**Rack-mount chiller for deionized water**

**Who and why**
- Makers of lasers and process chambers need clean water at a steady temperature beside the tool.
- They want an air-cooled recirculating chiller in the tool's own 19-inch rack.

**What it does**
- Takes 900 W out of water at 20 °C in a 25 °C room, at 50 or 60 Hz. Can also put in 300 W.
- Set point 15 to 30 °C, held within 0.2 K; room 15 to 35 °C; runs day and night.
- Delivers 4 l/min at 1 bar.
- Holds at least 2.5 l.
- Keeps a 3 l leak inside, and reports it.

**What it fits**
- EIA-310 rack, 7U, 450 mm between uprights, standing on side support rails.
- At most 750 mm behind the rack face, couplings included, and 60 mm in front, where a door closes.
- At most 50 kg dry; two people install it.
- 200 to 230 V, one phase, at most 7 A running; cords end in an IEC 60320 C19 connector.
- Hoses end in valved 3/8 quick couplings: an insert on the return, a body on the supply. Some sites screw on NPT 1/2 male fittings.
- Rear signals: 9-way D-sub for serial, 15-way for contacts.
- Sides and top are out of reach in the rack, so filling, draining and routine cleaning happen at the front.

**Safety**
- IEC 61010-1; a 12 mm finger reaches neither moving nor live parts.
- No copper or brass in the water.

**Business**
- 1,500 a year.
- Works cost below €1,600; tooling below €60,000.

**Our shop and suppliers**
- We machine, weld, cut and form metal, and we braze and test. Regular suppliers cast, forge, extrude, mould plastics and rubber, coat, and make circuit boards and refrigeration components.

**Design reasoning**

## What the water and the room ask

At 4 l/min the load warms the water by 900 / (0.067 × 4186) = 3.2 K. A 150 W pump adds its heat, so the cold side must take about 1,050 W. With a 650 W compressor the warm side sheds 1.7 kW; I size it for 1.8 kW, which allows nearly 1.2 kW on the cold side.

Steadiness is the harder demand. With 2.5 l in the tank, 900 W warms the water at 0.086 K/s and crosses the whole 0.4 K band in 5 s. No compressor can switch that often, so it must run on while something trims its effect.

## Cooling that can be trimmed

| Choice | Taken | Alternative, and why it loses |
|---|---|---|
| Cooling | R410A circuit, bought rotary compressor | A radiator can't cool below the room. Thermoelectric modules at a coefficient of 0.5 need 1,800 W, or 7.8 A at 230 V; the limit is 7 A. |
| Trim and heating | Hot gas let into the evaporator by a second stepper valve | With the compressor running on, a heater must cancel up to 900 W of cooling: 3.9 A on top of 5.4 A, past the 7 A limit. |
| Evaporator | Brazed stainless plates, about 0.2 m² | A coil of 9.5 mm tube needs 6.7 m and takes 0.5 l of the tank. |
| Fan | One of 250 mm | Two of 120 mm sweep 22,600 mm² against 49,100. |
| Electrical parts | Tray above the water | On the floor they stand where a leak collects. |

The current is 3.4 A for the compressor, 1 for the pump, 0.6 for the fan and 0.4 for the 24 V supply: 5.4 A.

## Air straight from front to rear

The sides are closed, so air enters a front grille, crosses the condenser and leaves through the rear fan. At an estimated 425 m³/h it warms by 12.6 K. The fin block is 218 wide and 204 high, so air meets it at 2.7 m/s. Its 137 fins give 3.3 m². Condensing 22 K over the room, the mean difference is 14.8 K and the fins must pass 1,800 / 14.8 = 122 W/K.

The fan guard also carries the fan. Four double arms of 4 mm wire hold its 1.9 kg, and sixteen rings of 3 mm wire close the gaps. This saves a motor bracket, but the blades then run 3 mm from the panel's edge on a wire frame. Its sag, its sway at the fan's 42 Hz and its give in transport must be shown to stay within that gap, or the arms made stiffer.

## Water low, mains high

The tank's rear half reaches down to the pump, so the pump stays flooded down to the tank's low mark. Water goes through the filter, past a bypass tee and through the flow sensor to the outlet; the sensor therefore reads only what reaches the load. It returns through the evaporator into the bottom of the tank. Passages on the way to the load are 9 mm or wider: at 5 l/min that is 1.3 m/s.

The base is folded up 26 mm all round and its corners are sealed, which makes it the drip pan. An optical sensor looks at its floor. The electrical tray starts at 229 mm. In it, mains wires run high on 45 mm posts and signal wires low on 5 mm mounts.

The filler neck leans forward at 45°, so it can be filled from the front without standing far out. The drain, the bypass knob, the grille and a hatch to the filter bowl share the same face.

## Copper that must sway

The compressor stands on three rubber grommets, so its two lines need loops. I estimate 20 MPa per millimetre of sway in the suction line and 26 in the discharge line, with first modes near 69 and 81 Hz, above the 48 and 58 Hz of the compressor. All this needs testing. Valves, drier and condenser line sit in cushioned clips.

A pressure switch stops the compressor at 41.5 bar. At 1.25 times that, the expanded condenser tubes see 5.19 × 6.86 / (2 × 0.71) = 25 MPa; annealed copper is allowed about 34 MPa at 90 °C.

## A case that 7U just lets in

The case is 310 high in a slot of 311.15 and 435 wide, or 442 over its screw heads. Outer panels are 1.21 mm; base and brackets 1.52; ears 2.66. Side panels have a lip behind the front panel, so that ears and handles pull on the sides. The price is that a side comes off only after its ear's four screws.

Dry, the unit weighs about 40 kg, or 392 N. A side grip that carries half sees 196 N; I take 210 N, which is hardly a margin for a lift. IEC 61010-1 asks carrying grips to hold four times their load, so before release grips and side panels must be shown to hold 4 × 196 = 784 N a side, or be strengthened, and the front handles four times their share of the lift. Still to be worked out are the grip's roof and catches, the sheet round its window, and the handles' share, which hangs on the centre of mass. Sliding it filled, at 43 kg, on steel rails at a friction of 0.4 takes 170 N, which one handle may see alone; I take 200 N.

## Sheet, tube, bar and mould at 1,500 a year

There are nineteen shapes of sheet. The tooling budget spread over them is about €3,000 each, too little for press tools, so all are cut, and folded where they aren't flat, on standard tools. The budget goes to the fin die and the plastic moulds.

| Pieces | Material | Process | What it asks |
|---|---|---|---|
| Base, rear panel, tray, brackets, posts | galvanised steel DX51D | punch or laser, fold | one bend radius; holes clear of bends |
| Front, sides, top, grille, hatch, ears | steel DC01 | punch or laser, fold if not flat, powder-coat | tapped collars for M4 in thin sheet |
| Guard | steel C10C wire | bend, roll, resistance-weld, coat | wires that cross and touch |
| Handles; plug retainer | stainless 304; 301 | bend | straight ends |
| Fins | aluminium 1050 | stamp, stack | collars that set the pitch |
| Hairpins, bends, lines | copper | bend, braze | brazing sockets |
| Water ports, drain, valve | stainless 316 and 304 | turn | tool run-out behind threads |
| Tank | HDPE | rotomould, drill, spin-weld fittings | round corners, even wall |
| Cap; grips and knob | PP; ABS | injection mould | draft, even walls |
| Keypad | PET | die-cut | flat films |

A rotomould is a far cheaper tool than a blow mould at this volume.

Compressor, evaporator, stepper valves, pump, fan, filter, sensors, supply, connectors, hoses and fasteners are bought. The evaporator is nickel-brazed, and the water's other parts are stainless steel, plastics, ceramic and EPDM.

## Order of build

1. Weld the cross member into the base and seal the corners. Lace, expand and braze the condenser.
2. Fit condenser, evaporator, piping and compressor; braze, test, charge, lag.
3. Fit stands, filter, pump and tank.
4. Build fan, guard and sockets onto the rear panel; fit it, then the hoses while top and front are open.
5. Wire the tray on the bench, set it on its posts and plug in.
6. Fit the front with its ears, then the bypass and drain hoses; test; close grille, sides and top.

## Check against the brief

| Target | Verdict |
|---|---|
| 900 W out, 300 W in | to be tested |
| 15 to 30 °C within 0.2 K, day and night | to be tested |
| 35 °C room | to be tested; condensing at 57 °C means about 36 bar, under the 41.5 bar trip |
| 4 l/min at 1 bar | to be tested; the pump gives 5 l/min at 1.3 bar before filter and fittings |
| 2.5 l held | met: 3.2 l at the full mark |
| 3 l leak | met for volume on a level rack: about 3.4 l below the pan's screws, with a sensor; tightness to be tested round the 16 studs pressed through the floor, which need sealant if they weep |
| 7U, 450 opening | width met: 442, slots 465.1 apart; height to be tested: 310 and an estimated floor sag of 1.0, in 311.15 |
| 750 behind, 60 in front | met: 662 to the coupling's end, or at most 703 with a hose's half of like size plugged on; 45 to the filler cap |
| 50 kg | met: about 40 kg |
| 7 A | 5.4 A by sum at 230 V; to be tested at 200 V and at 60 Hz, once the makers of the 230 V motors and supply confirm that they suit both |
| Cord, hoses, signals | met: C20 inlet, unlike coupling halves on NPT 1/2 female adapters, two D-subs |
| Service at the front | met for filling and cleaning; missed for draining, which leaves some water, as said below |
| 12 mm finger | met at the guard (gaps 7.5) and the grille (slots 4); to be tested at the service port, whose socket must fill a 14 x 13 window |
| Rest of IEC 61010-1 | missed for lifting: grips sized for 210 N must hold 784 N, and the handles' load isn't worked out; otherwise to be tested |
| No copper or brass in the water | met |
| Cost and tooling | not costed: parts, labour and tools have yet to be priced and added up against €1,600 and €60,000; folded sheet, the rotomoulded tank, the guard as fan mount and bought units serve them |

A weak spot I accept: the pan has no outlet and is wiped dry. The floor's sag stays open, as it uses most of the free height: it must be measured on a loaded base, which needs stiffening if it sags by more than 1.15.

One I don't accept, as the brief wants draining at the front: the supply hoses, the filter bowl and the lower half of the pump's head keep water after draining, and must be emptied before frost. The bowl empties through its hatch, but before release the hoses and the pump's head must each get a plugged drain hose at their lowest point, stowed behind that hatch and hung out of it to siphon over the pan's rim. Joined into one, the two would let water round the filter. Still to be worked out are where to tap the pump's head, which clears the cross member by only 2 mm, and a way for each hose past pump, stands and wiring. The model still lacks both drain hoses, and its grips, side panels and front handles are not yet strengthened.

design.py (build123d, millimetres) builds the pieces and their assembly, and ends with product, the parts list, where each made piece names the folder of its shop programs. Its other words: bodies: what moves as one, the first standing still; joins: how the copies of a body hold; joints: a tree, each at 0 in the pose drawn; holds_by: the pair that keeps a setting, or hand, or load; stops: copies that meet at the end of a range; order: each copy with the way it comes from, and how far; show: about six seconds of the product at work; comes_out: pulls right out; slack: loose by nature, but captive; in_place: wound, tied or threaded where it sits; yearly: how many are made in a year; spec: the ratings, loads, sizes and flows of such a product; harnesses: wires and cables with their ends, holds and runs, cut to length; fills: oil, gas, sand, potting or vacuum in a vessel, not drawn. Part 1 of 4:

FILE: design.py
"""Rack-mount thermo chiller: 7U, air-cooled, 1.2 kW. The rear panel stands at y = 0, the front toward +y."""
from math import radians, sin, sqrt, tan

from build123d import *


X, Y, Z = Vector(1, 0, 0), Vector(0, 1, 0), Vector(0, 0, 1)
CUT, SIDES = Mode.SUBTRACT, (1, -1)
ON_FLOOR = (Align.CENTER, Align.CENTER, Align.MIN)

# Case
WIDTH, DEPTH, HEIGHT = 435, 547, 310
T, T_BASE, T_EAR, BEND = 1.21, 1.52, 2.66, 1.5  # 18, 16 and 12 gauge sheet and its inner bend radius
K, K_BASE = BEND + T, BEND + T_BASE  # from a sharp corner to the end of its bend
X_SIDE, X_FRAME = WIDTH / 2 - T, WIDTH / 2 - 2 * T  # outer and inner face of the side panels
Y_INSIDE, Z_TOP = DEPTH - T, HEIGHT - T
SKIRT, RIM, RETURN, LIP = 14, 26, 20, 17  # flanges of cover, base, rear panel and side panels
COLLAR, CLEAR_M4, CLEAR_M5 = 1.3, 4.5, 5.5  # height of the tapped M4 collars, and clearance holes
Z_COVER_SCREWS, Z_BASE_SCREWS = 302.5, 19
Y_DECK, Z_DECK, DECK_FOOT = (284, 406), 20, 14  # the cross member
RACK_WIDTH, RACK_PITCH, RACK_HOLES = 482.6, 465.1, (28.6, 117.5)  # EIA-310, 7U; the slots from the face's middle
EAR_INNER, X_HANDLE, Z_HANDLE, HANDLE_SPAN, HANDLE_REACH, HANDLE_ROD = 198, 207, 155, 120, 36, 9.525
EAR_HOLES, LIP_NOTCH = (87, 115), 30  # the ears' screws from the face's middle, and room in the lips for the handles' screws
Y_GRIP, Z_GRIP, GRIP_POCKET, GRIP_WALL, GRIP_PLAY = 188, 144.5, (92, 32, 22), 2, 0.25
INTAKE, GRILLE = ((-82, 28), (134, 212)), ((-96, 24), (148, 222))  # corners in x and z
HATCH, HATCH_LAP, Z_HATCH_SCREWS = [((-169, 28), (-102, 106)), ((-192, 59), (-102, 106))], 4, 112  # an opening for the filter's bowl and a hand
SOCKET_WINDOW, PANEL_WINDOW = ((99.5, 257), (208.5, 292.5)), ((-50, 237), (180, 298))
Z_SIGHT = 126, 298  # the slot for the tank's sight strip and neck

# Fan and guard, about the fan's axis; heights are measured out from the rear panel
X_FAN, Z_FAN, FAN_D, FAN_HOLE = -44, 154, 250, 256
MOTOR_SCREW_R, FOOT_R, MOTOR_FACE = 29, 150, 43
RING_WIRE, ARM_WIRE, ARM_SPAN, SET_DOWN = 3, 4, 10.5, 0.045  # the welder sets crossing wires down into each other
FACE_RINGS = [42 + 10.5 * i for i in range(9)]
GUARD_TOP = MOTOR_FACE + ARM_WIRE
FACE_RING_HEIGHT = GUARD_TOP + RING_WIRE / 2 - SET_DOWN
OUTER_RING, OUTER_RING_HEIGHTS = 136.5, [FACE_RING_HEIGHT - 0.2] + [8.5 + 6.2 * i for i in range(6)]  # one on the corner, six inside the legs

# Rear fittings, in x and z
INLET, OUTLET, BUSH, MAINS = (186, 228), (160, 74), (109, 228), (180, 275)
DSUB_9, DSUB_15 = (120.5, 285), (120.5, 266)
DSUB_SCREWS = {9: 25, 15: 33.3}  # IEC 60807 shells E and A
PORT_D, PORT_OUT, PORT_FLANGE, PORT_SCREWS = 26, 20, (50, 30, 6), 40
R_HALF, NPT_HALF, PIPE_PITCH = 20.955, 21.336, 1.814  # ISO 7-1 R 1/2 and NPT 1/2
R_EIGHTH, EIGHTH_PITCH, EIGHTH_DRILL = 9.728, 0.907, 8.6  # ISO 7-1 R 1/8
ADAPTER_AF, ADAPTER_NOSE, ADAPTER_LONG, PIPE_GRIP = 25.4, 19, 45, 11
MAINS_SCREWS, MAINS_FLANGE, POST_EYE = 42, 3.5, 5.7  # IEC 60320 C20
BAIL_WIRE, BAIL_LEG, BAIL_HOOK, BAIL_LEAN = 1.6, 35, 21, 25

# Condenser
FIN, FIN_PITCH, FIN_COUNT, X_FINS = 0.15, 1.6, 137, -84  # 3.3 m2 of fins shed 1.8 kW at 22 K over the room
FIN_PACK = (FIN_COUNT - 1) * FIN_PITCH + FIN
TUBE_PITCH, HAIRPIN_D, HAIRPIN_WALL, FIN_HOLE, EXPANDED_D = 25.4, 7.938, 0.75, 8.2, 8.28
ROW_PITCH = TUBE_PITCH * sin(radians(60))
ROWS = [[(487 + ROW_PITCH * row, 22 + TUBE_PITCH * (i + row % 2 / 2)) for i in range(8)] for row in range(3)]  # y and z, from the rear row on
TIERS = [[ROWS[0][i + 1], ROWS[0][i], ROWS[1][i], ROWS[1][i + 1], ROWS[2][i + 1], ROWS[2][i]] for i in (6, 4, 2, 0)]
TUBES = [tier[k] for n, tier in enumerate(TIERS) for k in ((4, 5, 2, 3, 0, 1) if n % 2 else range(6))]  # as the refrigerant meets them
FIN_CORNERS = (476, 15), (542, 219)
X_PLATES, X_MOUTHS, BELL = (X_FINS - T_BASE, X_FINS + FIN_PACK), X_FINS - 7.5, 5.5  # the hairpins' mouths are belled for the return bends

# Refrigerant circuit
LINE_D, SUCTION_D, LINE_WALL, LINE_BEND, SUCTION_BEND = 6.35, 9.525, 0.8, 12.7, 19
SOCKET, SOCKET_PLAY, TEE_STOP, VALVE_STOP, NIPPLE = 7, 0.1, 6, 13, 40  # brazing sockets, and where tubes end in them
COMPRESSOR, Y_COLD = Vector(-132, 189, T_BASE), 104  # it sways on its grommets, clear of tray and grip; the cold lines start in one plane
DISCHARGE_TOP, SUCTION_TOP, GROMMET_H, SLEEVE_D = 260, 228, 22, 9
LAGGING, THIN_LAGGING = 8, 5  # closed-cell foam on all that is colder than the room's dew point
X_EVAP, EVAP_THICK, Z_EVAP_LOW, Z_EVAP_HIGH, Y_EVAP_WATER = 77, 45, 44, 198, 144
X_BRACKET, X_EVAP_STOP, EVAP_SHOULDER = X_EVAP + EVAP_THICK + LAGGING, X_EVAP - 11, 12
FEED_TEE = Vector(X_EVAP_STOP - NIPPLE - TEE_STOP, Y_COLD, Z_EVAP_LOW)
HOT_VALVE = FEED_TEE + Z * (TEE_STOP + NIPPLE + VALVE_STOP)
COLD_VALVE = HOT_VALVE - X * 48
SUCTION_TEE = Vector(FEED_TEE.X, Y_COLD, 250)
SWITCH_TEE = Vector(-88, 360, TUBES[0][1])
HOT_TEE = SWITCH_TEE - Y * (NIPPLE + 2 * TEE_STOP)
CLIP_BAND, CUSHION, CLIP_WIDE, CLIP_REACH, EXPANSION_D, DRIER_D = 0.6, 3, 12, 12, 16, 19  # steel P-clips on rubber cushions, and what they hold
CLIP_WALL, CLIP_TAB = CUSHION + CLIP_BAND, 2 * CLIP_BAND
X_POST, Y_POST = SWITCH_TEE.X + LINE_D / 2 + CLIP_WALL, 388  # the faces that the clips lie on
X_VALVE_BRACKET, Y_VALVE_BRACKET = (-59, 36), Y_COLD - EXPANSION_D / 2 - CLIP_WALL
DRIER, DRIER_STOP = Vector(X_POST - CLIP_WALL - DRIER_D / 2, Y_POST, 120), 28
X_TURN, Y_JOG, Y_CROSS, Z_LOOP = X_MOUTHS - 19.5, 451, 272, 290
DISCHARGE_LOOP, Z_DISCHARGE_LOOP = ((-84, 240), (-106, 274)), (130, 255)  # the loops take up the compressor's sway, and ring above its 48 and 58 Hz
X_SUCTION_LOOP, Y_SUCTION_LOOP, Z_SUCTION_LOOP = -72, 51, (90, 280)

# Water circuit
HOSE_BORE, HOSE_D, HOSE_BEND, BARB_D, BARB_BEAD, BARB, WATERWAY = 12, 18, 22, 12.2, 13, 24, 9
X_TANK, TANK_WIDE, Y_TANK, Z_TANK, TANK_WALL = -165, 90, (270, 541), (115, 268), 3
Y_SUMP, Z_SUMP, TANK_ROUND, JACKET = 408, 59, 10, 3  # the tank's rear half reaches down to the pump
NECK_D, NECK_PITCH, NECK_MOUTH = 40, 3, Vector(X_TANK, 574, 282)
NECK_WAY, NECK_LONG, NECK_HOLE = (Y + Z).normalized(), 17, 30
NECK_FOOT = NECK_MOUTH - NECK_WAY * NECK_LONG  # the threaded neck is welded onto the tank's stub here
NOSE_WIDE, Y_NOSE, Z_NOSE, LEVEL_MARKS = 30, 560, (134, 262), (170, 233)  # the sight strip runs up into the neck; its marks are low and full
Y_STANDS, Z_STANDS, Y_STRAPS = (322, 476), (Z_SUMP - JACKET, Z_TANK[0] - JACKET), (300, 460)  # under the sump, and under the tank's front
PUMP, PUMP_HEAD = Vector(-14, 345, 88), 132
FILTER, FILTER_THREAD, FILTER_PITCH, BOWL_DROP = Vector(-143, 516, 86), 40, 2, 8  # where head and bowl meet
FILTER_IN, FILTER_OUT = (Vector(FILTER.X + x, Y_STANDS[1], z) for x, z in ((-7, 94), (7, 65)))
BYPASS, DRAIN, Y_SUPPLY, Z_BYPASS_RUN = Vector(175, Y_INSIDE, 45), Vector(-186, DEPTH, 41), 428, 113
FLOW_SENSOR, LEAK_SENSOR, TEE_ARM = Vector(OUTLET[0], 230, OUTLET[1]), Vector(40, 458, T_BASE), 10
SUPPLY_TEE, RETURN_TEE, DRAIN_TEE = Vector(BYPASS.X, Y_SUPPLY, BYPASS.Z), Vector(INLET[0], 72, INLET[1]), Vector(-100, 370, DRAIN.Z)
TANK_OUT, TANK_IN = Vector(X_TANK + TANK_WIDE / 2, PUMP.Y, PUMP.Z), Vector(-175, DRAIN_TEE.Y, Z_SUMP)
LEVEL, LEVEL_SEAL = Vector(X_TANK, 420, Z_TANK[1]), (1.6, 1.3)  # the gasket, free and squeezed
SPIGOT_HOLE, SPIGOT_FLANGE, HOSE_BARE = 15, 26, 16
VALVE_AF, VALVE_LONG, VALVE_NOSE, VALVE_BORE, VALVE_SEAT, VALVE_SIDE = 25.4, 36, 11, 10, 7, -24  # bypass valve
STEM_LIFT, SPINDLE_D, SPINDLE_END, SEAL_Z = 2, 6, 32, -11
KNOB_D, KNOB_H = 38, 14

# Electrical tray; the places of its holes and connectors
X_TRAY, Y_TRAY, Z_TRAY, TRAY_H = -67, 170, 229, 74
Y_FASCIA = Y_INSIDE  # outer face of the tray's front wall
BOARD, STANDOFF, BOARD_INSET = 1.6, 8, 5
BOARDS = {  # middle, size
    "Control": (Vector(151, 350, Z_TRAY + STANDOFF), (100, 160)),
    "Valve": (Vector(35, 235, Z_TRAY + STANDOFF), (130, 80)),
    "Service": (Vector(124, 513, Z_TRAY + STANDOFF), (36, 60)),
    "Display": (Vector(42, Y_FASCIA - STANDOFF - BOARD, 268), (116, 52)),
}
SUPPLY, SUPPLY_SIZE = Vector(55, 415, Z_TRAY + STANDOFF), (50, 130)
CAPACITOR, CAPACITOR_D, FAN_CAPACITOR = Vector(-10, 402, Z_TRAY + T + 24), 45, Vector(135, Y_TRAY + T, 254)
BREAKER, EARTH_STUDS = Vector(162, Y_FASCIA, 270), [Vector(190, y, Z_TRAY) for y in (200, 225, 250)]  # one lug each; the mains earth has the first to itself
TRAY_POSTS, POST_WIDE, POST_STUD = [Pos(x, Y_TRAY + 4) for x in (-4, 109)], 28, Pos(0, 12)
DIGITS, DIGITS_WINDOW, KEYS = (0, 11), (52, 20), [(x, -12) for x in (-36, -18, 0, 18, 36)]  # on the display board
KEY_HOLE = 14  # the keys end flush with the wall, and are pressed through the overlay
CONTROL_JACKS = {"mains": (38, 63), "compressor": (38, 44), "pump": (38, 20), "fan": (38, -4), "supply": (38, -26), "24V": (-41, 56),
                 "level": (-41, 20), "high": (-41, 7), "bus": (-41, -58), "feed": (-41, -21), "suction": (-41, -34), "display": (-24, 72),
                 "flow": (-41, 36), "low": (-41, -7), "service": (-3, 72)}  # J1 to J15
VALVE_JACKS = {"bus": (58, 12), "cold": (-46, -32), "hot": (-28, -32), "leak": (-58, 14), "serial": (-6, -32), "contacts": (32, -32)}  # J1 to J6
SERVICE_JACK, DISPLAY_JACK = (0, -17), (46, 8)
MAINS_PADS = 3.96  # JST VH pitch; live and neutral lie so far each side of a connector's middle

# Wiring: in the tray, mains wires run high on posts and signal wires low on mounts
MOUNT_HOLE, MOUNT_H, TIE_POST_H, Z_WIRES = 4.8, 5, 45, Z_TRAY + 50  # snap-in holders, and the height at which wires pass the tray's walls
X_LEFT_LANE, X_MIDDLE_LANE, X_RIGHT_LANE, Y_SIGNAL_LANE, Y_MAINS_LANE = -50, 90, 206, 286, 312
X_SENSOR_SADDLE, X_SOCKET_SADDLE, SADDLE_NOTCH, SADDLE_WALL = -10, 38, 30, 2
X_MAINS_BUSH, Y_SWITCH_BUSH, X_LEAK_LEAD, Z_POST_TIES = 194, 380, 13, (45, 105, 180)
MOTOR_SOCKETS = {"Winding": (95, 1), "Fan": (113, 2), "Pump": (158, 3)}  # x, and columns of two pins: no plug fits another's socket
MINI_FIT, SOCKET_ENDS = 4.2, (-12, 10)  # their pitch, and their back and mouth from the wall
X_SOCKET_WING, SOCKET_WING = SOCKET_WINDOW[0][0] - 12, 90  # the socket plate's wing takes the pull off the solder cups
FAN_LEAD_D, FAN_LEAD_PITCH, FAN_LEAD_BEND = 6, 7, 35
TAB, TAB_THICK = 6.3, 0.8  # quick-connect tabs, IEC 61210


def at(point, way=Z, across=None):
    """A place whose z axis points along way."""
    return Plane(Vector(point), x_dir=across, z_dir=way).location


def rear(xz, out=0):
    """A place on the rear panel, looking out; its x is the product's x and its y is up."""
    return at((xz[0], -out, xz[1]), -Y, X)


def front(xz, y=DEPTH):
    """A place on the front, looking out; its y is up."""
    return at((xz[0], y, xz[1]), Y, -X)


def side(s, y, z, x=X_SIDE):
    return at((s * x, y, z), s * X, s * Y)


def lift(height):
    return Pos(0, 0, height)


def on(place, *xyz):
    """A point, given in a place's own coordinates."""
    return (place * Pos(*xyz)).position


def on_faces(holders, *faces):
    """The places of the tie holders on these faces, or of all."""
    return [place for face in faces or holders for place in holders[face].values()]


def corners(size, inset=BOARD_INSET):
    return list(GridLocations(size[0] - 2 * inset, size[1] - 2 * inset, 2, 2))


# Places of screws, studs and fittings
FAN = rear((X_FAN, Z_FAN))
ARMS, SPOKES = [FAN * Rot(Z=45 + 90 * i) for i in range(4)], [FAN * Rot(Z=90 * i) for i in range(4)]
FEET = [arm * Pos(FOOT_R, 0) for arm in ARMS]
MOTOR_SCREWS = [arm * Pos(MOTOR_SCREW_R, 0, GUARD_TOP) for arm in ARMS]
COVER_REAR = [rear((x, Z_COVER_SCREWS), T) for x in (-190, 122, 190)]
COVER_SIDE = {s: [side(s, y, Z_COVER_SCREWS, WIDTH / 2) for y in (35, 272, 509)] for s in SIDES}
SIDE_REAR = {s: [side(s, 9, z) for z in (42, 159, 276)] for s in SIDES}
SIDE_BASE = {s: [side(s, y, Z_BASE_SCREWS) for y in (60, 272, 508)] for s in SIDES}
SIDE_TRAY = {1: [side(1, y, 241) for y in (184, 463)], -1: []}
REAR_BASE = [rear((x, Z_BASE_SCREWS)) for x in (-190, 190)]
FRONT_BASE = [front((x, Z_BASE_SCREWS)) for x in (-190, -100, 150, 190)]
REAR_BRACKET = [rear((108, 74)), rear((120, 215))]
FRONT_TRAY = [front((x, 270)) for x in (-57, 189)]
GRILLE_SCREWS = [front((x, z), DEPTH + T) for x in (GRILLE[0][0] + 6, GRILLE[1][0] - 6) for z in (RIM + 10, GRILLE[1][1] - 6)]
HATCH_SCREWS = [front((x, Z_HATCH_SCREWS), DEPTH + T) for x in (HATCH[1][0][0] + 6, HATCH[1][1][0] - 6)]
EAR_SCREWS = {s: [front((s * X_HANDLE, Z_HANDLE + k * z), DEPTH + T_EAR) for z in EAR_HOLES for k in SIDES] for s in SIDES}  # through ear and front panel into the side's lip
HANDLE_SCREWS = [at((s * X_HANDLE, Y_INSIDE, Z_HANDLE + k * HANDLE_SPAN / 2), -Y) for s in SIDES for k in SIDES]
PORTS = [rear(INLET), rear(OUTLET)]
PORT_HOLES = [port * Pos(s * PORT_SCREWS / 2, 0) for port in PORTS for s in SIDES]
ADAPTERS = [port * lift(PORT_OUT - PIPE_GRIP) for port in PORTS]
JACK_SCREWS = [rear(xz, -T) * Pos(s * DSUB_SCREWS[n] / 2, 0) for n, xz in ((9, DSUB_9), (15, DSUB_15)) for s in SIDES]
POSTS = [rear(MAINS, MAINS_FLANGE - T) * Pos(s * MAINS_SCREWS / 2, 0) for s in SIDES]
BAIL = rear(MAINS, MAINS_FLANGE - T + POST_EYE)
GRIPS = [side(s, Y_GRIP, Z_GRIP) for s in SIDES]
PLATE_FOOT, PUMP_FEET = [(14, 428), (14, 464)], [(x, y) for x in (50, 120) for y in (-48, 48)]
PLATE_STUDS = [Pos(x0 + x, y) for x0 in X_PLATES for x, y in PLATE_FOOT]
BRACKET_STUDS = [Pos(X_BRACKET + 14, y) for y in (40, 100)]
VALVE_STUDS = [Pos(x + 13 * s, Y_VALVE_BRACKET - 15) for x, s in zip(X_VALVE_BRACKET, (-1, 1))]
SUMP_STUDS, STAND_STUDS = ([Pos(X_TANK + 30 * s, y + 14, z) for s in SIDES] for y, z in zip(Y_STANDS, (Z_DECK - T_BASE, 0)))
PUMP_STUDS = [Pos(PUMP.X + x, PUMP.Y + y, Z_DECK - T_BASE) for x, y in PUMP_FEET]
LEAK_STUD = Pos(LEAK_SENSOR.X + 24, LEAK_SENSOR.Y)
FOOT_STUDS, HEAD_STUDS = ([post * POST_STUD * lift(z) for post in TRAY_POSTS] + [Pos(X_POST + 27, Y_POST - 2, h - T_BASE)] for z, h in ((0, Z_DECK), (Z_TRAY - T_BASE, Z_TRAY)))  # the pipe post's last
BASE_STUDS = PLATE_STUDS + BRACKET_STUDS + VALVE_STUDS + STAND_STUDS + [LEAK_STUD] + FOOT_STUDS[:2]
DECK_STUDS = SUMP_STUDS + PUMP_STUDS + FOOT_STUDS[2:]
PAN_CORNERS = [Pos(s * X_FRAME, y) * Rot(Z=90 * i) for i, (s, y) in enumerate(((-1, T), (1, T), (1, Y_INSIDE), (-1, Y_INSIDE)))]
COMPRESSOR_FEET = list(PolarLocations(75, 3))
COMPRESSOR_STUDS = [Pos(COMPRESSOR.X, COMPRESSOR.Y) * foot for foot in COMPRESSOR_FEET]
EVAP_STUDS = [at((X_BRACKET + T_BASE, 110, z), X) for z in (Z_EVAP_LOW + 34, Z_EVAP_HIGH - 34)]
VALVE_CLIPS = [at(valve + Z * 13, Y, -X) for valve in (COLD_VALVE, HOT_VALVE)]
LINE_CLIP, DRIER_CLIP, CAPACITOR_CLIP = at((SWITCH_TEE.X, Y_POST, SWITCH_TEE.Z), -X, -Z), at(DRIER, -X, Z), at(CAPACITOR, Z, -X)
CLIP_SCREWS = [clip * Pos(d / 2 + CLIP_REACH, 0, CLIP_TAB - d / 2 - CLIP_WALL) for clip, d in zip((*VALVE_CLIPS, LINE_CLIP, DRIER_CLIP), (EXPANSION_D, EXPANSION_D, LINE_D, DRIER_D))]
FEED_JOINT, SUCTION_JOINT = at(FEED_TEE, X, Z), at(SUCTION_TEE, Z, X)
FEED_BEAD, SUCTION_BEAD = at(FEED_TEE + X * 26, X, Z), at(SUCTION_TEE - Z * 23, Z, Y)
BOARD_PLACES = {name: Pos(middle) for name, (middle, _) in BOARDS.items()} | {"Display": at(BOARDS["Display"][0], Y, -X)}
FLOOR_HOLES = [BOARD_PLACES[n] * c for n in ("Control", "Valve", "Service") for c in corners(BOARDS[n][1])] + [Pos(SUPPLY) * c for c in corners(SUPPLY_SIZE)]
DISPLAY_HOLES = [BOARD_PLACES["Display"] * c * lift(BOARD) for c in corners(BOARDS["Display"][1])]
TRAY_STUDS = [*map(Pos, EARTH_STUDS), Pos(CAPACITOR.X - CAPACITOR_D / 2 - CLIP_REACH, CAPACITOR.Y, Z_TRAY), at(FAN_CAPACITOR + (0, -T, 23), Y)]
TRAY_BUSHES = [rear((X_MAINS_BUSH, Z_WIRES), -Y_TRAY), at((X_TRAY, Y_SWITCH_BUSH, Z_WIRES), -X)]
Z_SADDLES = Z_TRAY + TRAY_H - SADDLE_NOTCH / 2
SADDLES = [*[rear((x, Z_SADDLES), -Y_TRAY) for x in (X_SENSOR_SADDLE, X_SOCKET_SADDLE)], at((X_TRAY, Y_MAINS_LANE, Z_SADDLES), -X, -Y)]
SOCKET_PLACES = {name: rear((x, Z_WIRES), -Y_TRAY) for name, (x, _) in MOTOR_SOCKETS.items()}
EARTH_LUGS = [Pos(stud) * lift(T) * Rot(Z=180) for stud in EARTH_STUDS]
FAN_TIE = FAN * Pos((FACE_RINGS[5] + FACE_RINGS[6]) / 2, 0)
TIE_MOUNTS = {  # by the face that carries them; the bundle runs along each one's x
    "floor": {name: at((x, y, Z_TRAY + T), Z, way) for name, x, y, way in (
        ("left", X_LEFT_LANE, 245, Y), ("switches", X_LEFT_LANE, 325, -Y), ("cross1", -12, Y_SIGNAL_LANE, X), ("cross2", 55, Y_SIGNAL_LANE, X),
        ("middle1", X_MIDDLE_LANE, 318, Y), ("middle2", X_MIDDLE_LANE, 348, Y), ("middle3", X_MIDDLE_LANE, 448, -Y), ("front", 45, 497, X))},
    "rear": {"wall": at((40, Y_TRAY, 245), -Y, -X)},
    "left post": {f"riser{i + 1}": TRAY_POSTS[0] * at(Z * z, -Y, Z if i else Z - X) for i, z in enumerate(Z_POST_TIES)},
    "right post": {"pump1": TRAY_POSTS[1] * at((0, T_BASE, Z_POST_TIES[-1]), Y, X + Z)},
    "deck": {f"deck{i + 1}": at((X_LEAK_LEAD, y, Z_DECK), Z, -Y) for i, y in enumerate((Y_DECK[1] - 10, Y_DECK[0] + 10))},
    "wing": {name: at((X_SOCKET_WING + T_BASE, y, z), X, way) for name, y, z, way in (("wing1", 82, 286, Y + Z / 4), ("wing2", 78, 266, Y + Z / 3), ("wing3", 82, 252, Y + Z / 2))},
}
TIE_POSTS = {
    "floor": {name: at((x, y, Z_TRAY + T), Z, way) for name, x, y, way in (
        *[(f"right{i + 1}", X_RIGHT_LANE, 238 + 100 * i, Y) for i in range(3)], ("sockets", 142, 228, -Y), ("corner", 135, 260, -X),
        *[(f"trunk{i + 1}", x, Y_MAINS_LANE, -X) for i, x in enumerate((70, -35))])},
    "rear": {"pump2": at((MOTOR_SOCKETS["Pump"][0], Y_TRAY, 248), -Y, Z)},
    "side": {"outrigger": at((X_TRAY, Y_MAINS_LANE - 32, Z_WIRES + 4), -X, -Y)},  # keeps the compressor's wires off the hot discharge line
}
SPIGOT, ELBOW, NECKS = at(TANK_OUT, X), at(TANK_IN, -Z, X), [at(NECK_FOOT, NECK_WAY), Pos(LEVEL)]
FILTER_SCREWS = [at((FILTER.X + 16 * s, Y_STANDS[1], FILTER.Z - 6), -Y) for s in SIDES]
FLOW = at(FLOW_SENSOR, Z, -Y)
VALVE = at(BYPASS, Y, -X)  # its side port, along y, looks up
STEM = VALVE * lift(STEM_LIFT)
U_TURNS = [at((0, *a), Vector(0, *b) - Vector(0, *a), X) for a, b in zip(TUBES, TUBES[1:])]  # hairpins and return bends, by turns

# Centre lines of tubes and wires, from corner to corner
X_LACED = X_MOUTHS + BELL
HAIRPIN = [(X_MOUTHS, 0, 0), (X_PLATES[1] + 16, 0, 0), (X_PLATES[1] + 16, 0, TUBE_PITCH), (X_MOUTHS, 0, TUBE_PITCH)]
RETURN_BEND = [(X_LACED, 0, 0), (X_TURN, 0, 0), (X_TURN, 0, TUBE_PITCH), (X_LACED, 0, TUBE_PITCH)]
LINES = {
    "discharge": [(COMPRESSOR.X, COMPRESSOR.Y, DISCHARGE_TOP - SOCKET), (COMPRESSOR.X, COMPRESSOR.Y, Z_LOOP), *[(*DISCHARGE_LOOP[0], z) for z in (Z_LOOP, Z_DISCHARGE_LOOP[0])],
                  *[(*DISCHARGE_LOOP[1], z) for z in Z_DISCHARGE_LOOP], (HOT_TEE.X, HOT_TEE.Y, Z_DISCHARGE_LOOP[1]), HOT_TEE + Z * TEE_STOP],
    "condenser": [(X_LACED, *TUBES[0]), (X_TURN, *TUBES[0]), (X_TURN, Y_JOG, HOT_TEE.Z), (HOT_TEE.X, Y_JOG - 25, HOT_TEE.Z), SWITCH_TEE + Y * TEE_STOP],
    "liquid": [(X_LACED, *TUBES[-1]), (X_TURN, *TUBES[-1]), (X_TURN, Y_JOG, TUBES[-1][1]), (DRIER.X, Y_JOG, DRIER.Z), DRIER + Y * DRIER_STOP],
    "drier": [DRIER - Y * DRIER_STOP, DRIER - Y * (DRIER_STOP + 25), (COLD_VALVE.X, 250, COLD_VALVE.Z), COLD_VALVE + Y * VALVE_STOP],
    "feed": [COLD_VALVE - Z * VALVE_STOP, (COLD_VALVE.X, Y_COLD, FEED_TEE.Z), FEED_TEE - X * TEE_STOP],
    "hot gas": [HOT_TEE - Y * TEE_STOP, (HOT_TEE.X, Y_CROSS, HOT_TEE.Z), (HOT_VALVE.X, Y_CROSS, HOT_TEE.Z), (HOT_VALVE.X, Y_CROSS, HOT_VALVE.Z), HOT_VALVE + Y * VALVE_STOP],
    "vapour": [(X_EVAP_STOP, Y_COLD, Z_EVAP_HIGH), (SUCTION_TEE.X, Y_COLD, Z_EVAP_HIGH), SUCTION_TEE - Z * TEE_STOP],
    "suction": [SUCTION_TEE + Z * TEE_STOP, (SUCTION_TEE.X, Y_COLD, Z_LOOP), *[(X_SUCTION_LOOP, Y_SUCTION_LOOP, z) for z in (Z_LOOP, Z_SUCTION_LOOP[0])],
                *[(COMPRESSOR.X, Y_SUCTION_LOOP, z) for z in Z_SUCTION_LOOP], (COMPRESSOR.X, Y_COLD, Z_SUCTION_LOOP[1]), (COMPRESSOR.X, Y_COLD, SUCTION_TOP - SOCKET)],
}
LINE_SIZES = {name: (SUCTION_D, SUCTION_BEND) if name in ("vapour", "suction") else (LINE_D, LINE_BEND) for name in LINES}
LAGGED = {
    "feed": [(X_EVAP - LAGGING, Y_COLD, Z_EVAP_LOW), LINES["feed"][1], COLD_VALVE - Z * (VALVE_STOP + SOCKET)],
    "suction": [(X_EVAP - LAGGING, Y_COLD, Z_EVAP_HIGH), LINES["vapour"][1], *LINES["suction"][1:-1], (COMPRESSOR.X, Y_COLD, SUCTION_TOP)],
}
TEE_END, Y_PORT_END, Y_TANK_RUN, PUMP_OUT = TEE_ARM + 2, T + PORT_FLANGE[2] + 4, 256, PUMP + Z * (PUMP_HEAD / 2 + 4)
HOSES = {  # each with the pieces at its two ends; the sensor lies behind the bypass, so that it reads what reaches the load
    "Pump hose": ("Tank spigot-1", "Pump-1", [TANK_OUT + X * 5, PUMP - X * 16]),
    "Filter hose": ("Pump-1", "Particle filter-1", [PUMP_OUT, PUMP_OUT + Z * 46, (PUMP.X, Y_SUPPLY, PUMP_OUT.Z + 46), (PUMP.X, Y_SUPPLY, FILTER_IN.Z), (FILTER_IN.X, Y_SUPPLY, FILTER_IN.Z), FILTER_IN - Y * 2]),
    "Supply hose": ("Particle filter-1", "Hose tee-1", [FILTER_OUT - Y * 2, *[(x, Y_SUPPLY, FILTER_OUT.Z) for x in (FILTER_OUT.X, 90)], SUPPLY_TEE - X * 55, SUPPLY_TEE - X * TEE_END]),
    "Sensor hose": ("Hose tee-1", "Flow sensor-1", [SUPPLY_TEE - Y * TEE_END, SUPPLY_TEE - Y * 45, FLOW_SENSOR + Y * 105, FLOW_SENSOR + Y * 27]),
    "Outlet hose": ("Flow sensor-1", "Water port-2", [FLOW_SENSOR - Y * 27, (OUTLET[0], Y_PORT_END, OUTLET[1])]),
    "Inlet hose": ("Water port-1", "Hose tee-2", [(INLET[0], Y_PORT_END, INLET[1]), RETURN_TEE - Y * TEE_END]),
    "Return hose": ("Hose tee-2", "Evaporator-1", [RETURN_TEE + Y * TEE_END, RETURN_TEE + Y * 43, *[(x, Y_EVAP_WATER, Z_EVAP_HIGH) for x in (INLET[0], X_BRACKET + 4)]]),
    "Tank hose": ("Evaporator-1", "Hose tee-3", [*[(x, Y_EVAP_WATER, Z_EVAP_LOW) for x in (X_BRACKET + 4, INLET[0])], (INLET[0], Y_TANK_RUN, Z_EVAP_LOW),
                                                (DRAIN_TEE.X, Y_TANK_RUN, DRAIN.Z), DRAIN_TEE - Y * TEE_END]),  # it never rises on its way, so that the evaporator drains
    "Sump hose": ("Hose tee-3", "Tank elbow-1", [DRAIN_TEE - X * TEE_END, (TANK_IN.X + TEE_END, TANK_IN.Y, DRAIN.Z)]),
    "Valve hose": ("Hose tee-1", "Valve body-1", [SUPPLY_TEE + Y * TEE_END, BYPASS - Y * (VALVE_LONG + 4)]),
    "Bypass hose": ("Valve barb-1", "Hose tee-2", [BYPASS + (0, VALVE_SIDE, 21), (BYPASS.X, BYPASS.Y + VALVE_SIDE, Z_BYPASS_RUN), (RETURN_TEE.X, RETURN_TEE.Y, Z_BYPASS_RUN), RETURN_TEE - Z * TEE_END]),
    "Drain hose": ("Hose tee-3", "Drain port-1", [DRAIN_TEE + Y * TEE_END, *[(x, Y_SUPPLY, DRAIN.Z) for x in (DRAIN_TEE.X, DRAIN.X)], DRAIN - Y * 16]),
}
BARE_HOSE = "Drain hose"  # no water moves in it
HOSE_ENDS = {name: [at(a, Vector(b) - Vector(a)) for a, b in (p[:2], p[:-3:-1])] for name, (*_, p) in HOSES.items()}
HANDLE = [(0, -HANDLE_SPAN / 2, 0), (0, -HANDLE_SPAN / 2, HANDLE_REACH), (0, HANDLE_SPAN / 2, HANDLE_REACH), (0, HANDLE_SPAN / 2, 0)]
HANDLE_TAP, HANDLE_DRILL, HANDLE_BEND, ARM_BEND, BAIL_BEND = 10, 13, 14.5, ARM_SPAN / 2, 2
SPOKE_LEG, ARM_TOP, ARM_SEAM = OUTER_RING + (RING_WIRE + ARM_WIRE) / 2 - SET_DOWN, GUARD_TOP - ARM_WIRE / 2, 89
ARM_LEG = sqrt(SPOKE_LEG ** 2 - ARM_BEND ** 2)
ARM_HALF = [(MOTOR_SCREW_R - ARM_BEND, ARM_TOP), (ARM_LEG, ARM_TOP), (ARM_LEG, ARM_WIRE / 2), (FOOT_R + ARM_BEND, ARM_WIRE / 2)]
ARM = [(ARM_SEAM + 0.1, ARM_BEND, ARM_TOP), *[(x, ARM_BEND, z) for x, z in ARM_HALF[1:]], *[(x, -ARM_BEND, z) for x, z in ARM_HALF[::-1]],
       (ARM_HALF[0][0], ARM_BEND, ARM_TOP), (ARM_SEAM - 0.1, ARM_BEND, ARM_TOP)]
SPOKE = [(FACE_RINGS[1] - 3, 0, ARM_TOP), (SPOKE_LEG, 0, ARM_TOP), (SPOKE_LEG, 0, OUTER_RING_HEIGHTS[1] - 3)]
BAIL_HALF = [(MAINS_SCREWS / 2 + 2.5, 0, 0), (16, 0, 0), (16, -BAIL_LEG, 0), (7.5, -BAIL_LEG, 0), (7.5, -BAIL_LEG + 8, BAIL_HOOK)]
BAIL_PATH = BAIL_HALF + [(-x, y, z) for x, y, z in BAIL_HALF[::-1]]


# Features that many pieces share; each acts on the piece that is being built
def block(a, b, mode=Mode.ADD):
    a, b = Vector(a), Vector(b)
    with Locations((a + b) / 2):
        Box(*map(abs, b - a), mode=mode)


def rod(a, b, d, mode=Mode.ADD):
    a, b = Vector(a), Vector(b)
    with Locations(at(a, b - a)):
        Cylinder(d / 2, (b - a).length, align=ON_FLOOR, mode=mode)


def disc(d, z0, z1, mode=Mode.ADD):
    rod(Z * z0, Z * z1, d, mode)


def hexagon(flats, z0, z1):
    """A hexagon with flats toward +y and -y."""
    with BuildSketch(Plane.XY.offset(z0)) as section:
        RegularPolygon(flats / 2, 6, major_radius=False)
    extrude(section.sketch, z1 - z0)


def turned(profile, mode=Mode.ADD, foot=(0, 0, 0)):
    """Revolves diameters and heights about an upright axis."""
    with BuildSketch(Plane(foot, x_dir=X, z_dir=-Y)) as section:
        Polygon((0, profile[0][1]), *[(d / 2, z) for d, z in profile if d], (0, profile[-1][1]), align=None)
    revolve(section.sketch, Axis(foot, Z), mode=mode)


def drilled(d, z0, z1):
    """A hole's profile down the axis, ending in a 118 degree point."""
    return [(d, z0), (d, z1), (0, z1 - d / 2 / tan(radians(59)))]


def barb(root, tip):
    """A hose barb's profile, from its tip up to its root."""
    return [(BARB_D - 1, tip), (BARB_BEAD, tip + 3), (BARB_BEAD, tip + 5), (BARB_D, tip + 5), (BARB_D, root)]


def centre_line(points, radius):
    with BuildLine() as line:
        FilletPolyline(*points, radius=radius) if len(points) > 2 else Line(*points)
    return line.wire()


def bent(points, radius, d, bore=0):
    with BuildSketch(Plane(points[0], z_dir=Vector(points[1]) - Vector(points[0]))) as section:
        Circle(d / 2)
        if bore:
            Circle(bore / 2, mode=CUT)
    sweep(section.sketch, centre_line(points, radius))


def flange(a, b, inward, up, height, t=T):
    """A right-angle bend and its leg, along the sharp outer corner from a to b."""
    with BuildSketch(Plane(a, x_dir=inward, z_dir=inward.cross(up))) as section:
        with Locations((BEND + t, BEND + t)):
            Circle(BEND + t)
            Circle(BEND, mode=CUT)
        Rectangle(BEND + t, BEND + t, align=Align.MIN, mode=Mode.INTERSECT)
        with Locations((0, BEND + t)):
            Rectangle(t, height - BEND - t, align=Align.MIN)
    extrude(section.sketch, (Vector(b) - Vector(a)).length, dir=Vector(b) - Vector(a))


def pierce(places, d):
    with Locations(*places):
        Cylinder(d / 2, 14, mode=CUT)


def window(place, wide, high):
    with Locations(place):
        Box(wide, high, 8, mode=CUT)


def opening(corners_xz, y):
    (x0, z0), (x1, z1) = corners_xz
    block((x0, y - 4, z0), (x1, y + 4, z1), CUT)


def collars(places, depth, t=T):
    """Extruded M4 collars on the far face of a sheet, which lies depth under the screws' heads."""
    with Locations(*[place * lift(-depth - COLLAR) for place in places]):
        Cylinder((4 + t) / 2, COLLAR, align=ON_FLOOR)
    pierce(places, 4)


def socket(stop, way, d=LINE_D):
    """A brazing socket that opens along way from the tube's stop."""
    rod(stop - way, stop + way * SOCKET, d + 1.8)
    rod(stop, stop + way * SOCKET, d + SOCKET_PLAY, CUT)


# The case
def make_base():
    with BuildPart() as part:
        x, y0, y1 = X_FRAME - K_BASE, T + K_BASE, Y_INSIDE - K_BASE
        block((-x, y0, 0), (x, y1, T_BASE))
        for s in SIDES:
            flange((s * X_FRAME, y0 + 1, 0), (s * X_FRAME, y1 - 1, 0), -s * X, Z, RIM, T_BASE)
        for y, inward in ((T, Y), (Y_INSIDE, -Y)):
            flange((1 - x, y, 0), (x - 1, y, 0), inward, Z, RIM, T_BASE)
        collars(SIDE_BASE[1] + SIDE_BASE[-1] + REAR_BASE + FRONT_BASE, T + T_BASE, T_BASE)
        pierce(BASE_STUDS, 5)
        pierce(COMPRESSOR_STUDS, 6)
    return part.part


def make_corner_seal():  # shuts the gap between two flanges of the base
    gap = K_BASE + 1
    with BuildPart() as part:
        with BuildSketch(Plane.XY.offset(T_BASE)):
            Polygon((T_BASE, T_BASE), (12, T_BASE), (T_BASE, 12), align=None)
        extrude(amount=RIM - T_BASE)
        block((0, 0, 0), (gap, gap, RIM))
        add(PAN_CORNERS[0].inverse() * make_base(), mode=CUT)
    return part.part


def make_cross_member():  # a hat section, spot-welded across the base
    x, (y0, y1) = X_FRAME - K_BASE - 1, Y_DECK
    with BuildPart() as part:
        block((-x, y0 + K_BASE, Z_DECK - T_BASE), (x, y1 - K_BASE, Z_DECK))
        for y, inward in ((y0, Y), (y1, -Y)):
            flange((-x, y, Z_DECK), (x, y, Z_DECK), inward, -Z, Z_DECK - T_BASE - K_BASE, T_BASE)
            flange(Vector(-x, y, T_BASE) + inward * T_BASE, Vector(x, y, T_BASE) + inward * T_BASE, Z, -inward, DECK_FOOT + T_BASE, T_BASE)
        pierce(DECK_STUDS, 5)
        pierce(on_faces(TIE_MOUNTS, "deck"), MOUNT_HOLE)
    return part.part


def make_rear_panel():
    with BuildPart() as part:
        block((K - X_FRAME, 0, 0), (X_FRAME - K, T, Z_TOP - BEND))
        for s in SIDES:
            flange((s * X_FRAME, 0, RIM + 1), (s * X_FRAME, 0, HEIGHT - SKIRT - 4), -s * X, Y, RETURN)
        collars(COVER_REAR + SIDE_REAR[1] + SIDE_REAR[-1], 2 * T)
        pierce([FAN], FAN_HOLE)
        pierce(FEET, 8.7)
        pierce([rear((X_FAN + u, Z_FAN + v)) for u, v in ((99, 124), (119, -105))], 5)  # spare holes
        pierce(PORTS, PORT_D + 1)
        pierce(PORT_HOLES, CLEAR_M5)
        pierce([rear(BUSH)], 19)
        pierce(REAR_BASE + REAR_BRACKET + [rear((183, 250.5))], CLEAR_M4)
        opening(SOCKET_WINDOW, 0)
    return part.part


def make_socket_plate():
    with BuildPart() as part:
        (_, z0), (x1, z1) = SOCKET_WINDOW
        block((X_SOCKET_WING + K_BASE, T, z0 - 12), (x1 + 3, T + T_BASE, z1 + 6))
        flange((X_SOCKET_WING, T, z0 - 12), (X_SOCKET_WING, T, z1 + 6), X, Y, SOCKET_WING, T_BASE)
        pierce(on_faces(TIE_MOUNTS, "wing"), MOUNT_HOLE)
        window(rear(MAINS), 33, 25)
        for n, xz in ((9, DSUB_9), (15, DSUB_15)):
            window(rear(xz), DSUB_SCREWS[n] - 5.3, 11.1)
        pierce(JACK_SCREWS + POSTS + [rear((183, 250.5))], 3.2)
    return part.part


def make_front_panel():
    with BuildPart() as part:
        block((K - X_FRAME, Y_INSIDE, 0), (X_FRAME - K, DEPTH, Z_TOP - K))
        flange((K - X_FRAME, DEPTH, Z_TOP), (X_FRAME - K, DEPTH, Z_TOP), -Z, -Y, SKIRT)
        collars(GRILLE_SCREWS + HATCH_SCREWS, 2 * T)
        pierce(FRONT_BASE + FRONT_TRAY + EAR_SCREWS[1] + EAR_SCREWS[-1], CLEAR_M4)
        pierce(HANDLE_SCREWS, CLEAR_M5)
        pierce([VALVE], 18.5)
        pierce([at(DRAIN, Y)], 16.5)
        for hole in (INTAKE, PANEL_WINDOW, *HATCH):
            opening(hole, DEPTH)
        with BuildSketch(front((X_TANK, sum(Z_SIGHT) / 2))):
            SlotOverall(Z_SIGHT[1] - Z_SIGHT[0], NECK_D + 5, rotation=90)
        extrude(amount=-T, mode=CUT)
    return part.part


def make_side_panel(s):
    notches = [Z_HANDLE + (k * HANDLE_SPAN + j * LIP_NOTCH) / 2 for k in (-1, 1) for j in (-1, 1)]
    ends = [RIM + 1, *notches, HEIGHT - SKIRT - 4]
    with BuildPart() as part:
        block((s * X_FRAME, 0, 0), (s * X_SIDE, Y_INSIDE - K, Z_TOP - BEND))
        for z0, z1 in zip(ends[::2], ends[1::2]):  # the lip leads the loads of ear and handle into the side
            flange((s * X_SIDE, Y_INSIDE, z0), (s * X_SIDE, Y_INSIDE, z1), -Y, -s * X, LIP)
        collars(COVER_SIDE[s], 2 * T)
        collars(EAR_SCREWS[s], T_EAR + 2 * T)
        pierce(SIDE_REAR[s] + SIDE_BASE[s] + SIDE_TRAY[s], CLEAR_M4)
        window(side(s, Y_GRIP, Z_GRIP), GRIP_POCKET[0] + 2 * GRIP_PLAY, GRIP_POCKET[1] + 2 * GRIP_PLAY)
    return part.part


def make_top_cover():
    with BuildPart() as part:
        x = WIDTH / 2 - K
        block((-x, BEND, Z_TOP), (x, DEPTH, HEIGHT))
        for s in SIDES:
            flange((s * WIDTH / 2, BEND, HEIGHT), (s * WIDTH / 2, DEPTH, HEIGHT), -s * X, -Z, SKIRT)
        flange((-x, -T, HEIGHT), (x, -T, HEIGHT), Y, -Z, SKIRT)
        pierce(COVER_REAR + COVER_SIDE[1] + COVER_SIDE[-1], CLEAR_M4)
    return part.part


def make_rack_ear():
    """Drawn about the rack face's middle, so that one ear turned over is the other."""
    with BuildPart() as part:
        with BuildSketch() as blank:
            with Locations((EAR_INNER, 0)):
                Rectangle(RACK_WIDTH / 2 - EAR_INNER, HEIGHT, align=(Align.MIN, Align.CENTER))
            fillet(blank.vertices(), 3)
            with Locations(*[(RACK_PITCH / 2, s * z) for z in RACK_HOLES for s in SIDES]):
                SlotOverall(10.3, 6.8, mode=CUT)
        extrude(amount=T_EAR)
        pierce([Pos(X_HANDLE, s * HANDLE_SPAN / 2) for s in SIDES], CLEAR_M5)
        pierce([Pos(X_HANDLE, s * z) for z in EAR_HOLES for s in SIDES], CLEAR_M4)
    return part.part


def make_handle():
    with BuildPart() as part:
        bent(HANDLE, HANDLE_BEND, HANDLE_ROD)
        for end in (HANDLE[0], HANDLE[-1]):
            rod(end, Vector(end) + Z * HANDLE_TAP, 5, CUT)
            rod(end, Vector(end) + Z * HANDLE_DRILL, 4.2, CUT)
    return part.part

def make_grille():
    with BuildPart() as part:
        (x0, z0), (x1, z1) = GRILLE
        block((x0, DEPTH, z0), (x1, DEPTH + T, z1))
        with BuildSketch(front([(a + b) / 2 for a, b in zip(*INTAKE)])):
            with GridLocations(6.5, 62, 33, 3):
                SlotOverall(55, 4, rotation=90)
        extrude(amount=T, mode=CUT)
        pierce(GRILLE_SCREWS, CLEAR_M4)
    return part.part


def make_filter_hatch():
    with BuildPart() as part:
        for (x0, z0), (x1, _) in HATCH:
            block((x0 - HATCH_LAP, DEPTH, z0 - HATCH_LAP), (x1 + HATCH_LAP, DEPTH + T, Z_HATCH_SCREWS + 6))
        fillet(part.edges().filter_by(Axis.Y), 3)
        pierce(HATCH_SCREWS, CLEAR_M4)
    return part.part


GRIP_BARB, GRIP_CATCH = (GRIP_PLAY + 0.75, 14, 7), T + 0.35  # height, width and length; room for the coated sheet
GRIP_ARM, GRIP_SLIT = 17, 1.2


def grip_slits():
    # They free each barb's arm on three sides, so that it can spring in
    with BuildPart() as slits:
        for s in SIDES:
            x, half = s * GRIP_POCKET[0] / 2, GRIP_BARB[1] / 2
            block((x - 3, -half - GRIP_SLIT, -GRIP_ARM), (x + 3, half + GRIP_SLIT, 0))
            block((x - 3, -half, -GRIP_ARM), (x + 3, half, -GRIP_CATCH), CUT)
    return slits.part


def make_grip():
    long, high, deep = GRIP_POCKET
    with BuildPart() as part:
        with BuildSketch():
            with Locations((0, 3.5)):
                Rectangle(102, 44)
        with BuildSketch(Plane.XY.offset(1)):
            with Locations((0, 3.5)):
                Rectangle(101.8, 43.8)
        with BuildSketch(Plane.XY.offset(4)):
            Rectangle(long + 2, high)
        loft(ruled=True)
        with BuildSketch():
            RectangleRounded(long, high, 3)
        extrude(amount=-deep, taper=1)
        with BuildSketch(Plane.XY.offset(4)):
            RectangleRounded(long - 2 * GRIP_WALL + 0.2, high - 2 * GRIP_WALL + 0.2, 1.5)
        extrude(amount=GRIP_WALL - deep - 4, taper=1, mode=CUT)
        with BuildSketch(Plane.XZ):  # barbs that catch behind the side panel
            rise, wide, ramp = GRIP_BARB
            with Locations((long / 2, -GRIP_CATCH)):
                Polygon((-1, 0), (-1, -ramp), (-0.2, -ramp), (rise, -0.5), (rise, 0), align=None)
            mirror(about=Plane.YZ)
        extrude(amount=wide / 2, both=True)
        add(grip_slits(), mode=CUT)
    return part.part


# The fan and its guard
def make_guard_ring(radius):  # its ends are butt-welded, as are the arms'; these seams aren't among the joins
    with BuildPart() as part:
        Torus(radius, RING_WIRE / 2)
    return part.part


def make_guard_arm():
    with BuildPart() as part:
        bent(ARM, ARM_BEND, ARM_WIRE)
    return part.part


def make_guard_spoke():
    with BuildPart() as part:
        bent(SPOKE, ARM_BEND, ARM_WIRE)
    return part.part


FAN_LEAD_COVER = [(-8, 42), (0, 14), (21, -7), (42, -7), (42, 42)]
FAN_LEADS = [(32, s * FAN_LEAD_PITCH / 2, GUARD_TOP + RING_WIRE + FAN_LEAD_D / 2) for s in SIDES]


def make_fan_stator():
    with BuildPart() as part:
        disc(78, MOTOR_FACE - 12, MOTOR_FACE)
        disc(20, 0, MOTOR_FACE - 12)
        with BuildSketch(Plane.XY.offset(MOTOR_FACE)):
            Polygon(*FAN_LEAD_COVER, align=None)
        extrude(amount=-2, mode=CUT)
        with Locations(lift(MOTOR_FACE)):
            with PolarLocations(MOTOR_SCREW_R, 4, 45):
                Hole(2, 11)
            with PolarLocations(30, 1, 175):  # drain hole
                Hole(2, 4)
            with PolarLocations(25, 1, 108):  # cast rib
                Box(24, 4, 2, align=ON_FLOOR)
            with PolarLocations(28, 1, -70):  # drain groove
                Box(24, 4, 4, mode=CUT)
        turned([(19, MOTOR_FACE), (17, MOTOR_FACE + 1.5)])  # bearing boss
        disc(12, MOTOR_FACE + 0.5, MOTOR_FACE + 2, CUT)
    return part.part


def make_fan_lead_cover():
    with BuildPart() as part:
        with BuildSketch(Plane.XY.offset(MOTOR_FACE)):
            Polygon(*FAN_LEAD_COVER, align=None)
            Circle(39, mode=Mode.INTERSECT)
        extrude(amount=-2)
        block((22, -7, MOTOR_FACE), (32, 7, GUARD_TOP + 9))
        turned([(5.6, MOTOR_FACE), (5.6, MOTOR_FACE + 1), (3.4, MOTOR_FACE + 2.2)], foot=(31, 12, 0))  # the head of its screw
        pierce([Rot(Z=45) * Pos(MOTOR_SCREW_R, 0, MOTOR_FACE)], CLEAR_M4)
    return part.part


def make_fan_rotor():
    with BuildPart() as blade:
        for radius, chord, pitch in ((36, 52, 48), (85, 100, 30), (FAN_D / 2 + 1, 128, 22)):
            with BuildSketch(Plane.YZ.offset(radius)):
                Rectangle(chord, 1.6, rotation=-pitch)
        loft()
        Cylinder(FAN_D / 2, 80, mode=Mode.INTERSECT)
    with BuildPart() as part:
        turned([(80, -30), (92, -24), (92, MOTOR_FACE - 13)])
        with PolarLocations(0, 5):
            add(blade.part)
        disc(20.1, -0.5, MOTOR_FACE, CUT)
    return part.part


def make_cable_tie():
    """Round a spoke and both fan leads."""
    with BuildPart() as part:
        with BuildSketch(Plane.YZ):
            with Locations((0, ARM_TOP)):
                Circle(ARM_WIRE / 2)
            with Locations(*[lead[1:] for lead in FAN_LEADS]):
                Circle(FAN_LEAD_D / 2 + 0.2)
            inside = make_hull()
            offset(amount=1)
            add(inside, mode=CUT)
        extrude(amount=2, both=True)
        block((-3, 7, GUARD_TOP + 3.5), (3, 11.5, GUARD_TOP + 9))
    return part.part


def make_bush(bore, count=1):
    """Snap bush for a 19 hole, with one bore or one for each fan lead."""
    with BuildPart() as part:
        turned([(18.4, -6), (20, -T - 0.5), (20, -T - 0.05), (18.9, -T - 0.05), (18.9, 0), (24, 0), (23, 2.5)])
        pierce(GridLocations(FAN_LEAD_PITCH, 0, count, 1), bore)
    return part.part


# Rear fittings
PORT_BACK = -T - PORT_FLANGE[2]  # flange and barb behind the panel
PORT_OUTSIDE = barb(PORT_BACK, PORT_BACK - BARB - 2) + [(PORT_FLANGE[0], PORT_BACK), (PORT_FLANGE[0], -T), (PORT_D, -T), (PORT_D, PORT_OUT - 0.8), (PORT_D - 1.6, PORT_OUT)]
PORT_TAP, PORT_DRILL = 14, (18.65, 18)


def make_water_port():
    with BuildPart() as part:
        turned(PORT_OUTSIDE)
        turned(drilled(PORT_DRILL[0], PORT_OUT, PORT_OUT - PORT_DRILL[1]), CUT)
        disc(R_HALF, PORT_OUT - PORT_TAP, PORT_OUT, CUT)
        disc(WATERWAY, -40, PORT_OUT, CUT)
        Box(60, PORT_FLANGE[1], 100, mode=Mode.INTERSECT)
        pierce([Pos(s * PORT_SCREWS / 2, 0, -4) for s in SIDES], 5)
    return part.part


def make_thread_adapter():
    with BuildPart() as part:
        hexagon(ADAPTER_AF, 0, ADAPTER_LONG)
        turned([(R_HALF - 3, 0), (R_HALF, 1.5), (R_HALF, ADAPTER_NOSE - 3), (18, ADAPTER_NOSE - 3), (18, ADAPTER_NOSE), (ADAPTER_AF, ADAPTER_NOSE),
                (ADAPTER_AF + 4, ADAPTER_NOSE + 2), (ADAPTER_AF + 4, ADAPTER_LONG - 2), (ADAPTER_AF, ADAPTER_LONG)], Mode.INTERSECT)
        turned(drilled(18.3, ADAPTER_LONG, ADAPTER_LONG - PORT_DRILL[1]), CUT)
        disc(NPT_HALF, ADAPTER_LONG - PORT_TAP, ADAPTER_LONG, CUT)  # pipe threads are drawn without their taper
        disc(12, 0, ADAPTER_LONG, CUT)
    return part.part


def make_coupling_socket():
    with BuildPart() as part:
        turned([(NPT_HALF, -PIPE_GRIP), (NPT_HALF, 3), (24, 3), (24, 14), (27, 16), (28, 46), (33, 50), (35, 52), (35, 59), (33, 61)])
        hexagon(26, 3, 14)
        with BuildSketch(Plane.XY.offset(52)):  # finger lobes and the latch's thumb pad
            with PolarLocations(13.5, 6, 15):
                Circle(6)
        extrude(amount=8)
        block((-9, 12, 40), (7, 19.5, 58))
        turned([(10, -PIPE_GRIP), (10, 36), (19, 40), (19, 56), (24, 56), (24, 61)], CUT)
    return part.part


def make_coupling_plug():
    with BuildPart() as part:
        turned([(NPT_HALF, -PIPE_GRIP), (NPT_HALF, 3), (23, 3), (23, 22), (19, 22), (19, 25), (21.5, 25), (21.5, 28), (18.5, 30), (18.5, 35), (15.5, 35), (15.5, 37), (18.5, 37), (18.5, 40), (17, 41)])
        hexagon(24, 3, 13)
        turned([(10, -PIPE_GRIP), (10, 39), (12, 39), (12, 41)], CUT)
    return part.part


def make_o_ring(bore, cord):
    with BuildPart() as part:
        Torus((bore + cord) / 2, cord / 2)
    return part.part


MAINS_PINS = {"L": (6.5, 4), "N": (-6.5, 4), "E": (0, -4)}
MAINS_TABS = -29  # where the tabs end
